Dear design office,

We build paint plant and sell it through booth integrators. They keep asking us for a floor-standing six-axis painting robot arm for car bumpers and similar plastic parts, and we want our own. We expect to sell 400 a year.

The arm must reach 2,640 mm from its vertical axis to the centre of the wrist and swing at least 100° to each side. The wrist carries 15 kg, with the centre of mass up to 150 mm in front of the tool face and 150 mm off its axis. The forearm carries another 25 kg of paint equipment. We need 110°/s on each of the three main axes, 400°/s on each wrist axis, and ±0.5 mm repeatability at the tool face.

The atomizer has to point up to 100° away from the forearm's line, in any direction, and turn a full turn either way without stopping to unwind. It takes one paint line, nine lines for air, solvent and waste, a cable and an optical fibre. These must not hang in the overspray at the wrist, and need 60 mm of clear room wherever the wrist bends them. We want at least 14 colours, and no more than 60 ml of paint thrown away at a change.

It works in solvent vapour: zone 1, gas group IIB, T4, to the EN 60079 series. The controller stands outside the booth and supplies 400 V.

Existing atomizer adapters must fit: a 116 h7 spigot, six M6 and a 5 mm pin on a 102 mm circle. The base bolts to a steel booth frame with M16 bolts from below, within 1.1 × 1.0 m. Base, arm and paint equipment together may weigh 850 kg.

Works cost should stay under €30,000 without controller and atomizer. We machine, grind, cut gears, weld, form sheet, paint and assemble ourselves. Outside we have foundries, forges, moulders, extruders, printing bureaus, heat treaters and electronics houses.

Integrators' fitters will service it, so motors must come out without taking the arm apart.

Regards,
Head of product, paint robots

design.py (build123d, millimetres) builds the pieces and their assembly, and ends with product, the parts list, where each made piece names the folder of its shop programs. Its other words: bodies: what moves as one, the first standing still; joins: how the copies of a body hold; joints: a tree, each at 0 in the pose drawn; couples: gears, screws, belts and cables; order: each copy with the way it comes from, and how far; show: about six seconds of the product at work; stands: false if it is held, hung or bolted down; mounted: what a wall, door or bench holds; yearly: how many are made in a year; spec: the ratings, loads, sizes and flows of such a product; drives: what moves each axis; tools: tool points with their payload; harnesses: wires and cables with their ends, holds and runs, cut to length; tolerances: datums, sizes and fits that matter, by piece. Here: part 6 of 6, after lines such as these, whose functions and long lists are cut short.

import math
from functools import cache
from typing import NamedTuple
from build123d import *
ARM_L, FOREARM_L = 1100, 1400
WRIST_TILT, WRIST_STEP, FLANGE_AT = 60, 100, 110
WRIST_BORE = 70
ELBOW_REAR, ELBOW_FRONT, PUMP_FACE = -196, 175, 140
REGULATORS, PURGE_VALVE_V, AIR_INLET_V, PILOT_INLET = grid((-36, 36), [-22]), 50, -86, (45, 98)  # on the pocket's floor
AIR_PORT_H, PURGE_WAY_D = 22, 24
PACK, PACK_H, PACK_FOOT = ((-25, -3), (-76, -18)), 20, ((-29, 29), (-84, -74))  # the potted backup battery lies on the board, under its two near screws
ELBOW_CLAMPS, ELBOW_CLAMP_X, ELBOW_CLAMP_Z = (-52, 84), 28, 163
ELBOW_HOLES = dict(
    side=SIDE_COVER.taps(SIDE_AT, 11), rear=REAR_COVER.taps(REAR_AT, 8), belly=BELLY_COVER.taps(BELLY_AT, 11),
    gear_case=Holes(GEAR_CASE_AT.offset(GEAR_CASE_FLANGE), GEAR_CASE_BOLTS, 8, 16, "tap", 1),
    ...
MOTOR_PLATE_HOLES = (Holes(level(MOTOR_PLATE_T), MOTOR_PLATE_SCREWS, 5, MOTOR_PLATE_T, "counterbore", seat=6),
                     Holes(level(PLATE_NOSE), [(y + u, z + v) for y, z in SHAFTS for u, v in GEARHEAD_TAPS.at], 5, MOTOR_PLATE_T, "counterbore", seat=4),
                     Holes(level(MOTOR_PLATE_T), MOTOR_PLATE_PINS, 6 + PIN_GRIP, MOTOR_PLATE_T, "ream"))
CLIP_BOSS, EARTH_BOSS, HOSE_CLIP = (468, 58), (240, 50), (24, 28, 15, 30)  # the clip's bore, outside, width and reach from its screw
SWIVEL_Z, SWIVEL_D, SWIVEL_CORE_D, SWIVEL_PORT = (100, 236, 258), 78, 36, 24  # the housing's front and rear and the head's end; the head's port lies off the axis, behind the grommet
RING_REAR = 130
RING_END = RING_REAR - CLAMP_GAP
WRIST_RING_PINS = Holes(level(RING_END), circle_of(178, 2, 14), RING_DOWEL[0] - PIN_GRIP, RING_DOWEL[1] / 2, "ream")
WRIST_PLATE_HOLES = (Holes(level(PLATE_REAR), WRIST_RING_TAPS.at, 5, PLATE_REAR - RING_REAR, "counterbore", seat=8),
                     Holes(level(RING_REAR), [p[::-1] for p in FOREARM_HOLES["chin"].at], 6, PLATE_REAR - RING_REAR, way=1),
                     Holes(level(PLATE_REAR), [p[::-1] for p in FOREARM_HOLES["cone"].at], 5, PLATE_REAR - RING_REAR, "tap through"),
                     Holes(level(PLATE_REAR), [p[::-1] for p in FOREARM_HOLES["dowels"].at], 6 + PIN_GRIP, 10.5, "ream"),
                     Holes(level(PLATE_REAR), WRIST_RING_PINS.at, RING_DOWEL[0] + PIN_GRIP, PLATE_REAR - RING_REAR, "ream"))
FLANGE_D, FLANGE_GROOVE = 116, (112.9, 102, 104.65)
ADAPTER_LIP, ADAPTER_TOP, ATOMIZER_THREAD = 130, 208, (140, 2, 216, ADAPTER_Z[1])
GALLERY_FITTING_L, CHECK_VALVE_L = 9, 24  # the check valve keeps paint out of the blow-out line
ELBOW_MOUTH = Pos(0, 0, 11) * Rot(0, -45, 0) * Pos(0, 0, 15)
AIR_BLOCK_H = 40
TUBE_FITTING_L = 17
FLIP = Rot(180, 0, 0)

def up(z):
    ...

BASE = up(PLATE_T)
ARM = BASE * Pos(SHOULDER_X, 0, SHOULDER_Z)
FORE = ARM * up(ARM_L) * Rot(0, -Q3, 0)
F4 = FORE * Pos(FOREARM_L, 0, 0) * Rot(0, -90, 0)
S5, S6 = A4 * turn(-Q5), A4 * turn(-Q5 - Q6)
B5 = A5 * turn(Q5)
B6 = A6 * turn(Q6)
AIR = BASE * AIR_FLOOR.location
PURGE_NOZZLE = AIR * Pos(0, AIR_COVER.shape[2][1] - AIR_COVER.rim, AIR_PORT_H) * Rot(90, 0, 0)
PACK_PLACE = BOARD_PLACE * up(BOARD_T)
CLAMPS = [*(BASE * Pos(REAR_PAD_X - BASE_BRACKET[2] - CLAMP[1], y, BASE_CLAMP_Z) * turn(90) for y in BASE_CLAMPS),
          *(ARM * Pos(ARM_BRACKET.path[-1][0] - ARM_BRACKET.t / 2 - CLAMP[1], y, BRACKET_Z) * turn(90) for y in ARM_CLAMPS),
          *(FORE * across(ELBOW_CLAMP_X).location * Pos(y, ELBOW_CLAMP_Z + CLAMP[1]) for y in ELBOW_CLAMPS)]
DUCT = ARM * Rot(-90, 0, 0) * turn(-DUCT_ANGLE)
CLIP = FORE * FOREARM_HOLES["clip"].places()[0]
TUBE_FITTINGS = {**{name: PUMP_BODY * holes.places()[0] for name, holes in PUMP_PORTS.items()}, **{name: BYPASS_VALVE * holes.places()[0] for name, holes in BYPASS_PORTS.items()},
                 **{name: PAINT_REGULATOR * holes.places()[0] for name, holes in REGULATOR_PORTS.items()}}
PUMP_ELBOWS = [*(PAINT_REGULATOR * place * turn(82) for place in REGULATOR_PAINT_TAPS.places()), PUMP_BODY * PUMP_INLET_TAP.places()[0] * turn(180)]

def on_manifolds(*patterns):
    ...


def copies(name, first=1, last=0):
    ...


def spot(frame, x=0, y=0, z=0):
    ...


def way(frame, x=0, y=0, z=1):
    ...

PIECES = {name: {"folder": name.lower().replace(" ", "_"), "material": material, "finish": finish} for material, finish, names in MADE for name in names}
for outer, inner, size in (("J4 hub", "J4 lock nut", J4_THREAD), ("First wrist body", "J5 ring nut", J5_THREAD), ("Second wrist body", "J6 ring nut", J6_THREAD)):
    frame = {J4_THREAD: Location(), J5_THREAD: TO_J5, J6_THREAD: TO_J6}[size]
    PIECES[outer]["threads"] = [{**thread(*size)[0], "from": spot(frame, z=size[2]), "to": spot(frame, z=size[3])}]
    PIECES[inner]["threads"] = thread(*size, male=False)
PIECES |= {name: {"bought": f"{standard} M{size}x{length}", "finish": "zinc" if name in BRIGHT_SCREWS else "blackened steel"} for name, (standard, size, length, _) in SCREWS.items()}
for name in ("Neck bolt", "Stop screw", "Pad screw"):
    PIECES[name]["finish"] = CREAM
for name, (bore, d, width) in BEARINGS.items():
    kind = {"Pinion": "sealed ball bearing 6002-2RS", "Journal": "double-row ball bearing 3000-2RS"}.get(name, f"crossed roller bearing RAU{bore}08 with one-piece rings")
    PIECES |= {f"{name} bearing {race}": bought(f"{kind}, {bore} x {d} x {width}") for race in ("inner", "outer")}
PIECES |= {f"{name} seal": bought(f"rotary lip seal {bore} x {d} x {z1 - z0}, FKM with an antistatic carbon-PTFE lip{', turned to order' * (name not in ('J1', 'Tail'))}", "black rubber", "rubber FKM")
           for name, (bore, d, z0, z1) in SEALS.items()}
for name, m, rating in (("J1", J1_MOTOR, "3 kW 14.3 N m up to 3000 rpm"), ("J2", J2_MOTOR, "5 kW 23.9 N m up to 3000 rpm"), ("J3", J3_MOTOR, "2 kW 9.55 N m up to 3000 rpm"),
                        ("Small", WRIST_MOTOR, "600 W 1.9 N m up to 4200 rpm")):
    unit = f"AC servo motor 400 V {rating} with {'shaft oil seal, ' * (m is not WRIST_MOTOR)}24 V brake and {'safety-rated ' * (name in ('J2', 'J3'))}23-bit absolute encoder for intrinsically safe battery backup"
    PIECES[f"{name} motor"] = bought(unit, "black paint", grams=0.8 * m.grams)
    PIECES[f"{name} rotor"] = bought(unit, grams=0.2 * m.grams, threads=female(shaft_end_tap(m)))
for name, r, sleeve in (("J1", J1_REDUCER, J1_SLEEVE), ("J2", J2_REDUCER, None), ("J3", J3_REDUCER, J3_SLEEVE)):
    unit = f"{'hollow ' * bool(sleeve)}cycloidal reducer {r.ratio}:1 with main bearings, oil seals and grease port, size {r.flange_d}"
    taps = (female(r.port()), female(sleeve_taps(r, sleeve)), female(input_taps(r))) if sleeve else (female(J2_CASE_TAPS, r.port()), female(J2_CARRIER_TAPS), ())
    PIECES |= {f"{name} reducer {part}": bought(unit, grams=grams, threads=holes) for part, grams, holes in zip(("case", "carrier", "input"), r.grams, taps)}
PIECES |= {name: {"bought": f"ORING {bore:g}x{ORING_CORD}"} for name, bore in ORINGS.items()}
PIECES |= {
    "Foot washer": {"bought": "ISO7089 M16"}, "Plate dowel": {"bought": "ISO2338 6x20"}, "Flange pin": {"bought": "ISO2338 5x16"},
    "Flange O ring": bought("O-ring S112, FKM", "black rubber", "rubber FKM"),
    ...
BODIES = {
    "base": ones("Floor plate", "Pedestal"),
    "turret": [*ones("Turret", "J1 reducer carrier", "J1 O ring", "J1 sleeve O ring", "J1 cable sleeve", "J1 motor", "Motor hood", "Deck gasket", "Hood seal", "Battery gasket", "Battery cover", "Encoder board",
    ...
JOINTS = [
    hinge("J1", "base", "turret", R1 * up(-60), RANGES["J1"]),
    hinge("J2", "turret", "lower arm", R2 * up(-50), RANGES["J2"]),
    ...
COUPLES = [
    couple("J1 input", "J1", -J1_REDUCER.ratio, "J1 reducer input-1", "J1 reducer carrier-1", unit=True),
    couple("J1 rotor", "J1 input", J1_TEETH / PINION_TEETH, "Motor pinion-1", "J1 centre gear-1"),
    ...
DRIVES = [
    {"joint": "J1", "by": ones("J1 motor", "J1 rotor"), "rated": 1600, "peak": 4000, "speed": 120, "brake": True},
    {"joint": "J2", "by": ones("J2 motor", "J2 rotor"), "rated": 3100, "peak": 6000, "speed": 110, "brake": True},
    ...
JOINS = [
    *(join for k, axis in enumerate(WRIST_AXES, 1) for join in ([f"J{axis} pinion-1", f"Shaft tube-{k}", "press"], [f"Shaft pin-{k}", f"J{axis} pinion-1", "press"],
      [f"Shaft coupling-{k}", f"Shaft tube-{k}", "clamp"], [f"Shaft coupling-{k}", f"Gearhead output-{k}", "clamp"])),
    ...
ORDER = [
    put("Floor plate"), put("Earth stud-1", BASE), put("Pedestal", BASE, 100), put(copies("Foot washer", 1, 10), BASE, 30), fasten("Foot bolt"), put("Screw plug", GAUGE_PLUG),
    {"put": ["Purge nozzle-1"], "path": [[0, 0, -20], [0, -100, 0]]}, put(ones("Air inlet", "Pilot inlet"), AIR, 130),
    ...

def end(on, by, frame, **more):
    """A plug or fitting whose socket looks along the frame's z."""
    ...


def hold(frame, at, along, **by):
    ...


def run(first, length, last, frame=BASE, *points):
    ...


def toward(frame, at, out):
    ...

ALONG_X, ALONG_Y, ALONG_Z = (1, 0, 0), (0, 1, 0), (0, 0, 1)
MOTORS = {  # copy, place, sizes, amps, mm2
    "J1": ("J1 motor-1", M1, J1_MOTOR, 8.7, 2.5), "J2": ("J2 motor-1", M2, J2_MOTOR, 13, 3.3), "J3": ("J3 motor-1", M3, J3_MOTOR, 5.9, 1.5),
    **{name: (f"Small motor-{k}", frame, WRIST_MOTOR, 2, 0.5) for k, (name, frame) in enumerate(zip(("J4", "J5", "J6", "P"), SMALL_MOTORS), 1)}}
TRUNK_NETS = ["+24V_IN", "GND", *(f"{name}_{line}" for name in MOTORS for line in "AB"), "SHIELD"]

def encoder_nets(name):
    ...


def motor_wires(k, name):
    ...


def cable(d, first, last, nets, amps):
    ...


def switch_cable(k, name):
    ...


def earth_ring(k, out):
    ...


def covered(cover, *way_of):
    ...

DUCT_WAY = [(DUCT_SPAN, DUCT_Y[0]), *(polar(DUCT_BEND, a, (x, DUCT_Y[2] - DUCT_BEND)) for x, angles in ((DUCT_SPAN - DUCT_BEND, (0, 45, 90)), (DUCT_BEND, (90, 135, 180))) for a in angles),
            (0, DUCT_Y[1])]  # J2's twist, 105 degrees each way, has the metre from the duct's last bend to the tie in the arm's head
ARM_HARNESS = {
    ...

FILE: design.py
    "runs": [run("power", 100, "pedestal"), run("signal", 98, "pedestal"), run("purge", 145, "pedestal"), run("earth", 200, "pedestal", BASE, (-290, 72, 370), (-245, 90, 380)),
             covered("sleeve", "pedestal", 890, "turret", BASE, (-60, 135, 380), (60, 135, 365), (130, 70, 358), (105, 0, 362), (35, -8, 395), (0, 0, 470), (0, 0, 660)),
             run("turret", 82, "J1 motor"), run("turret", 190, "J2 motor", BASE, (0, -40, 850)), covered("ties", "turret", 265, "fork", BASE, (-8, -50, 825), (-20, -85, 880)),
             run("fork", 190, "J1 encoder", BASE, (-15, 35, 890), (0, 20, 845)), run("fork", 245, "J2 encoder"),
             covered("ties", "fork", 400, "fan", BASE, (-55, -80, 930), (-130, -74, 930), (-220, -25, 885)),
             *(run("fan", 124 + 2 * (k - 3) ** 2, f"{name} port") for k, name in enumerate(MOTORS)), run("fan", 122, "trunk"),
             run("fork", 360, "turret flow", BASE, (-10, -75, 960), (70, -110, 1003), (135, -180, 1008)), covered("ties", "fork", 175, "duct", BASE, (-35, 35, 895)),
             covered("sleeve", "duct", 1960, "arm", Location(), spot(BASE, -43, 62, 715), *(spot(DUCT, x, 0, z) for x, z in DUCT_WAY), *(spot(ARM, 0, *p) for p in ((232, 18), (215, 75), (225, 500), (228, 920)))),
             run("arm", 185, "arm earth", ARM, (12, 292, 1030), (-15, 288, 1025), (-55, 262, 1005)),
             run("elbow", 160, "elbow flow", FORE, (35, -14, 45), (80, -2, 62)), run("elbow", 200, "elbow pressure", FORE, (-22, -8, 55), (-25, 25, 100)),
             run("elbow", 205, "elbow earth", FORE, (-25, -4, 28), (-52, 28, 24), (-85, 68, 26)),
             covered("sleeve", "arm", 395, "elbow", ARM * up(ARM_L), (18, 295, -60), (8, 303, -28), (0, 265, 0), (0, 110, 0)),
             run("elbow", 140, "J3 motor", FORE, (-25, -15, 45), (-65, -14, 48)), run("elbow", 155, "J3 encoder", FORE, (-20, -30, 40), (-55, -50, 48)),
             run("elbow", 175, "J4 motor", FORE, (40, -8, 28), (85, 35, 20)), run("elbow", 225, "J4 encoder", FORE, (22, -28, 30), (60, -12, 28), (60, 35, 26)),
             run("elbow", 145, "J5 motor", FORE, (55, -12, 15)), run("elbow", 130, "J5 encoder", FORE, (28, -16, 10)),
             run("elbow", 155, "J6 motor", FORE, (60, -45, 20)), run("elbow", 135, "J6 encoder", FORE, (30, -45, 22)),
             run("elbow", 110, "P motor", FORE, (15, -6, 55), (22, 8, 78)), run("elbow", 215, "P encoder", FORE, (-35, -14, 45), (-68, 8, 75), (-40, 25, 90))],
    "wires": [*(wire for k, name in enumerate(MOTORS) for wire in motor_wires(k, name)), ["PE", "power.46", "earth.1", "4 mm2 green-yellow"],
              ["PE", "power.45", "arm earth.1", "2.5 mm2 flex green-yellow"], ["PE", "power.44", "elbow earth.1", "2.5 mm2 flex green-yellow"]],
    "cables": [cable(8, "signal", "trunk", TRUNK_NETS, 0.2), *(cable(5, f"{name} port", f"{name} encoder", encoder_nets(name), 0.1) for name in MOTORS),
               *(switch_cable(k, name) for k, name in enumerate(("turret flow", "elbow flow", "elbow pressure")))]}
BATTERY_LEAD = {  # a new battery goes on the spare socket before the old one is pulled
    "name": "Battery lead", "after": "Battery screw-1",
    "ends": {"pack": end("Backup battery-1", "lead", PACK_PLACE * Pos(-16, -66, PACK_H)), "board": {"board": "Encoder board-1", "ref": "J9"}},
    "runs": [run("pack", 70, "board")], "wires": [["CELL", "pack.1", "board.1", "AWG24 red", 0.04], ["GND", "pack.2", "board.2", "AWG24 black", 0.04]]}
EARTH_STRAP = {"name": "Earth strap", "after": "Connector plate screw-1", "ends": {"robot": earth_ring(2, [0, 0, -1]), "floor": earth_ring(1, [-1, 0, 0])},
               "runs": [run("robot", 390, "floor", BASE, (-350, 68, 280), (-325, 68, 100))], "wires": [["PE", "robot.1", "floor.1", "6 mm2 green-yellow"]]}
# The valve rail, the shelf and the wrist plate are screwed to bare faces of the forearm; the wrist's antistatic seals bridge its bearings
FOREARM_BOND = {"name": "Forearm bond", "after": "Pump plate screw-1", "ends": {"elbow": earth_ring(6, way(FORE, 0.5, -1, 0)), "forearm": earth_ring(7, way(FORE, -1, 0, 0.5))},
                "runs": [run("elbow", 112, "forearm", FORE, (172, 42, 44), (198, 48, 36))], "wires": [["PE", "elbow.1", "forearm.1", "4 mm2 green-yellow"]]}


def tubing(first, last, d, colour="white", material="PFA"):
    return {"kind": f"{colour} {material} hose {d}x{d - 2}", "d": d, "colour": colour, "from": first, "to": last}


def hose(name, first, last, d, length=0, frame=FORE, *points, **more):
    """One black hose between two ports, each a copy and a frame; without a length it is straight."""
    length = length or round((first[1].position - last[1].position).length, 1)
    return {"name": name, **more, "ends": {"a": end(first[0], "fitting", first[1]), "b": end(last[0], "fitting", last[1])}, "runs": [run("a", length, "b", frame, *points)],
            "cables": [tubing("a", "b", d, "black", "PU" if frame is AIR else "PFA")]}


def dress_pack(name, k, floor, lower, upper):
    """A conduit from the floor to the elbow, with the paint and pilot tubes of the valves on one side; k is 0 for the near side. Each stretch is a length and its way."""
    holds = {"base": hold(CLAMPS[k], (0, 0, 0), ALONG_Z, by=f"Conduit clamp-{2 * k + 1}"), "arm": hold(CLAMPS[2 + k], (0, 0, 0), ALONG_Z, by=f"Conduit clamp-{2 * k + 5}"),
             "elbow": hold(CLAMPS[4 + k], (0, 0, 0), ALONG_Z, by=f"Conduit cuff-{k + 1}"), "fan": hold(CLAMPS[4 + k], (0, 0, FAN_X - ELBOW_CLAMP_X), ALONG_Z)}
    ends = {"floor": {"by": "open", "at": FLOOR_ENDS[k], "out": [0, -1, 0]}}
    runs = [*(covered(CONDUIT, first, length, last, BASE, *points) for first, last, (length, *points) in (("floor", "base", floor), ("base", "arm", lower), ("arm", "elbow", upper))),
            run("elbow", FAN_X - ELBOW_CLAMP_X, "fan")]
    valves = [(n, FORE.inverse() * place * up(10)) for n, place in enumerate(on_manifolds("near", "far"), 1) if (place.position.Y > 0) == k]
    for n, (top, (valve, body)) in enumerate(zip(on_manifolds("ports")[k::2], valves)):
        for line, copy, mouth, slack in ((f"paint {n + 1}", f"Elbow fitting-{2 * n + k + 1}", top * ELBOW_MOUTH, 1.06),
                                         (f"pilot {n + 1}", f"Colour valve-{valve}", toward(FORE, body.position + (-5, 0, 12.5), (-2, 0, 5)), 1.12)):
            span = math.dist(holds["fan"]["at"], mouth.position)
            ends[line] = end(copy, "fitting", mouth)
            runs.append(run("fan", 5 * round(slack * span / 5), line, mouth, (0, 0, 40)))
    return {"name": name, "after": "Tool screw-1", "ends": ends, "holds": holds, "runs": runs, "cables": [tubing("floor", line, 8 if "paint" in line else 6) for line in list(ends)[1:]]}


FAN_X, CONDUIT = 320, "conduit 50"
FLOOR_ENDS = [[-522, 200, 60], [-450, 260, 60]]  # the conduits go on along the floor behind the pedestal
# The lower bights hang side by side behind the hood, and are drawn out with J2 fully forward; the upper ones, with J3 fully down. All four lean to the far side, so that they coil and don't fold
NEAR_PACK = dress_pack("Near conduit", 0, (700, (-425, -195, 250), (-500, -60, 70)),
                       (1830, (-468, -20, 655), (-622, 214, 795), (-600, 232, 1040), (-324, 42, 1205)),
                       (1175, (-175, -70, 1670), (-260, 40, 1770), (-282, 125, 1890), (-252, 135, 2000), (-176, 75, 2112), (-60, -12, 2185)))
FAR_PACK = dress_pack("Far conduit", 1, (640, (-405, -88, 250), (-440, 40, 70)),
                      (1860, (-490, 76, 655), (-668, 292, 795), (-646, 302, 1040), (-348, 140, 1205)),
                      (1175, (-150, 55, 1635), (-230, 140, 1745), (-275, 225, 1875), (-258, 250, 1985), (-180, 205, 2105), (-50, 115, 2180)))
GALLERIES = [(copy, place * up(high)) for place, (copy, high) in
             zip(on_manifolds("rear", "front"), [*((copy, GALLERY_FITTING_L) for copy in copies("Gallery fitting", 1, 3)), ("Check valve-1", CHECK_VALVE_L)])]


def elbow_port(k):
    return f"Elbow fitting-{21 + k}", PUMP_ELBOWS[k] * ELBOW_MOUTH


def port(name):
    return f"Tube fitting-{list(TUBE_FITTINGS).index(name) + 1}", TUBE_FITTINGS[name] * up(TUBE_FITTING_L)


# The far conduit also brings the atomizer's air, wash and dump lines, its speed fibre and the cascade's low-voltage cable. With the metered paint they end at the swivel's head, which stands still.
# From the swivel's housing a short set of the same lines rolls through the wrist's two bends to the atomizer; both its ends turn alike, so it is only bent.
FAR_PACK["ends"] |= {name: end(copy, "fitting", frame) for name, (copy, frame) in
                     (("pump", port("outlet")), ("bypass pilot", port("valve pilot")), ("blow-out", GALLERIES[3]), ("swivel", ("Swivel shaft-1", F4 * Pos(SWIVEL_PORT, 0, SWIVEL_Z[2]))),
                      ("regulator pilot", port("regulator pilot")))}
FAR_PACK["ends"]["swivel"]["after"] = ON_THE_BENCH = "Set screw-2"  # the swivel gets its lines before the wrist is built round it, and they are threaded as each part goes on
FAR_PACK["holds"]["clip"] = hold(CLIP, (0, HOSE_CLIP[3], HOSE_CLIP[1] / 2 + 1), ALONG_X, by="Hose clip-1")
FAR_PACK["runs"] += [run("fan", 280, "clip", FORE, (385, 100, 165), (392, 95, 70)),
                     run("pump", 170, "clip", FORE, (395, 40, 78), (410, 78, 35)),
                     run("fan", 775, "blow-out", FORE, (560, 70, 222), (880, 20, 180), (975, 5, 110), (985, 0, 52)),
                     run("fan", 855, "regulator pilot", FORE, (440, 110, 170), (515, 122, 40), (518, 108, -100), (468, 104, -140), (418, 108, -100), (365, 108, -10), (330, 50, 28)),
                     run("fan", 250, "bypass pilot", FORE, (410, 70, 170), (446, 30, 75)),
                     covered("white sleeve", "clip", 695, "swivel", FORE, (600, 96, 24), (900, 96, 20), (1030, 30, 24), (1110, 0, 26))]
GUN_LINES = {"turbine": 8, "shaping": 8, "bearing": 6, "brake": 6, "dump": 6, "cup wash": 4, "needle pilot": 4, "dump pilot": 4, "wash pilot": 4}


def gun_lines(supply, paint, last):
    return [*(tubing(supply, last, d) for d in GUN_LINES.values()), tubing(paint, last, 6),
            {"kind": "3x0.34 robot cable", "d": 4.5, "from": supply, "to": last, "amps": 2}, {"kind": "plastic optical fibre", "d": 2.2, "from": supply, "to": last}]


FAR_PACK["cables"] += [*gun_lines("floor", "pump", "swivel"), tubing("floor", "blow-out", 6), *(tubing("floor", pilot, 4, "black") for pilot in ("regulator pilot", "bypass pilot"))]
WRIST_LINES = {"name": "Wrist lines", "after": "Tool screw-1",
               "ends": {"swivel": end("Swivel housing-1", "fitting", S6 * up(SWIVEL_Z[0]) * FLIP, after=ON_THE_BENCH), "gun": end("Atomizer-1", "fitting", B6 * up(ADAPTER_TOP - 6) * FLIP)},
               "runs": [covered("white sleeve", "swivel", 392, "gun", Location(), spot(F4, z=55), spot(B5, z=50), spot(B6, z=55))], "cables": gun_lines("swivel", "swivel", "gun")}
PAINT_HOSES = [
    hose("Flush link", GALLERIES[1], GALLERIES[2], 6, after="@flush block"),
    hose("Colour outlet", GALLERIES[0], elbow_port(0), 6, 500, FORE, (505, -5, 50), (525, -25, 90), (595, -70, 75), (630, -96, -5), (570, -100, -62), (485, -100, -45)),
    hose("Pump inlet", elbow_port(1), elbow_port(2), 6, 500, FORE, (480, -110, -40), (550, -112, -58), (615, -116, -5), (570, -125, 65), (450, -150, 88)),
    # the pump's own loops, which solvent runs through at a colour change: round the gears, and to and from the shaft seal
    hose("Pump bypass", port("bypass"), port("valve"), 6, 150, FORE, (378, -75, 172), (430, -78, 165)),
    hose("Seal rinse", port("seal"), port("rinse"), 6, 112, FORE, (357, -52, 176)),
    hose("Seal drain", port("seal drain"), port("drain"), 6, 330, FORE, (295, -150, 85), (270, -180, 120), (310, -195, 165), (355, -165, 115))]


def air_port(copy, u, v, hand):
    return copy, toward(AIR, (u, v + hand * AIR_BLOCK_H / 2, AIR_PORT_H), (0, hand, 0))


AIR_HOSES = [  # one regulator sets the purge, the other the pressure that is kept after it
    *(hose(f"Air supply {k}", ("Air inlet-1", toward(AIR, (u, AIR_INLET_V + 8, AIR_PORT_H), ALONG_Y)), air_port(f"Air regulator-{k}", u, v, -1), 8, 0, AIR, after="Purge valve-1")
      for k, (u, v) in enumerate(REGULATORS, 1)),
    *(hose(f"Regulated air {k}", air_port(f"Air regulator-{k}", u, v, 1), air_port("Purge valve-1", u, PURGE_VALVE_V, -1), 8, 0, AIR, after="Purge valve-1") for k, (u, v) in enumerate(REGULATORS, 1)),
    hose("Purge pilot", ("Pilot inlet-1", toward(AIR, (PILOT_INLET[0] + 6.5, PILOT_INLET[1], AIR_PORT_H), ALONG_X)), ("Purge valve-1", toward(AIR, (55, PURGE_VALVE_V - 8, AIR_PORT_H), ALONG_X)), 6, 110, AIR,
         (85, 70, AIR_PORT_H), after="Air unit screw-1"),
    hose("Purge air", air_port("Purge valve-1", 0, PURGE_VALVE_V, 1), ("Purge nozzle-1", PURGE_NOZZLE * up(3)), 8, 0, AIR, after="Air unit screw-1")]
HARNESSES = [ARM_HARNESS, BATTERY_LEAD, EARTH_STRAP, FOREARM_BOND, NEAR_PACK, FAR_PACK, WRIST_LINES, *PAINT_HOSES, *AIR_HOSES]


def dowelled(pins, seat_at):
    """A pair of dowel holes, reamed in one set-up and measured from the face that the piece seats on."""
    return {"general": "ISO 2768-mK", "datums": [seat_at, spot(pins.places(2)[0])], "features": [{"at": spot(place), "position": DOWEL_POSITION} for place in pins.places(2)]}


DOWEL_POSITION, ON_SPIGOT = 0.03, [FLANGE_D / 2, 0, FLANGE_AT - 3]
TOLERANCES = {"Elbow housing": dowelled(ELBOW_HOLES["pins"], [ELBOW_FRONT, 0, -160]), "Motor plate": dowelled(MOTOR_PLATE_HOLES[2], [0, -8, 0]),
              "Wrist ring": dowelled(WRIST_RING_PINS, [0, 89, RING_END]), "Wrist plate": dowelled(WRIST_PLATE_HOLES[4], [0, 89, RING_REAR]),
              "Tool flange": {"general": "ISO 2768-mK", "datums": [[WRIST_BORE / 2 + 5, 0, FLANGE_AT], ON_SPIGOT], "features": [{"at": ON_SPIGOT, "size": "h7"}]}}

product = {
    "name": "Six-axis painting robot with hollow wrist",
    "yearly": 400,
    "pieces": PIECES, "bodies": BODIES, "joins": JOINS, "joints": JOINTS, "couples": COUPLES, "drives": DRIVES, "harnesses": HARNESSES, "order": ORDER, "tolerances": TOLERANCES,
    "tools": [{"on": "Tool flange-1", "at": spot(B6, z=FLANGE_AT), "payload_kg": 15}],
    "stands": False, "mounted": ["Floor plate-1"],
    "spec": {"grams": 540000 + 158000 + 32000, "volts": 400,  # robot, floor plate, and the paint equipment, which is an estimate
             "flows": [{"of": "paint", "bar": 8, "in": spot(inlet, z=6), "out": spot(outlet, z=6), "bore": 4} for inlet, outlet in zip(on_manifolds("front"), on_manifolds("rear"))]},
    "show": [{"move": {"J1": -40, "J2": 25, "J3": 5, "J4": 50, "J5": -40, "J6": 40, "pump shaft": 360, "bell": 1440}, "seconds": 1.2},
             {"move": {"J1": 45, "J2": 25, "J3": 5, "J4": 110, "J5": -90, "J6": 100, "pump shaft": 1080, "bell": 4320}, "seconds": 1.4},
             {"move": {"J1": 45, "J2": 38, "J3": -12, "J4": 150, "J5": -30, "J6": -40, "pump shaft": 1260, "bell": 5040}, "seconds": 0.7},
             {"move": {"J1": -78, "J2": 38, "J3": -12, "J4": 20, "J5": 40, "J6": -90, "pump shaft": 2160, "bell": 8640}, "seconds": 1.7},
             {"move": {"J1": 0, "J2": 0, "J3": 0, "J4": 0, "J5": 0, "J6": 0, "bell": 10080}, "seconds": 1.2}]}
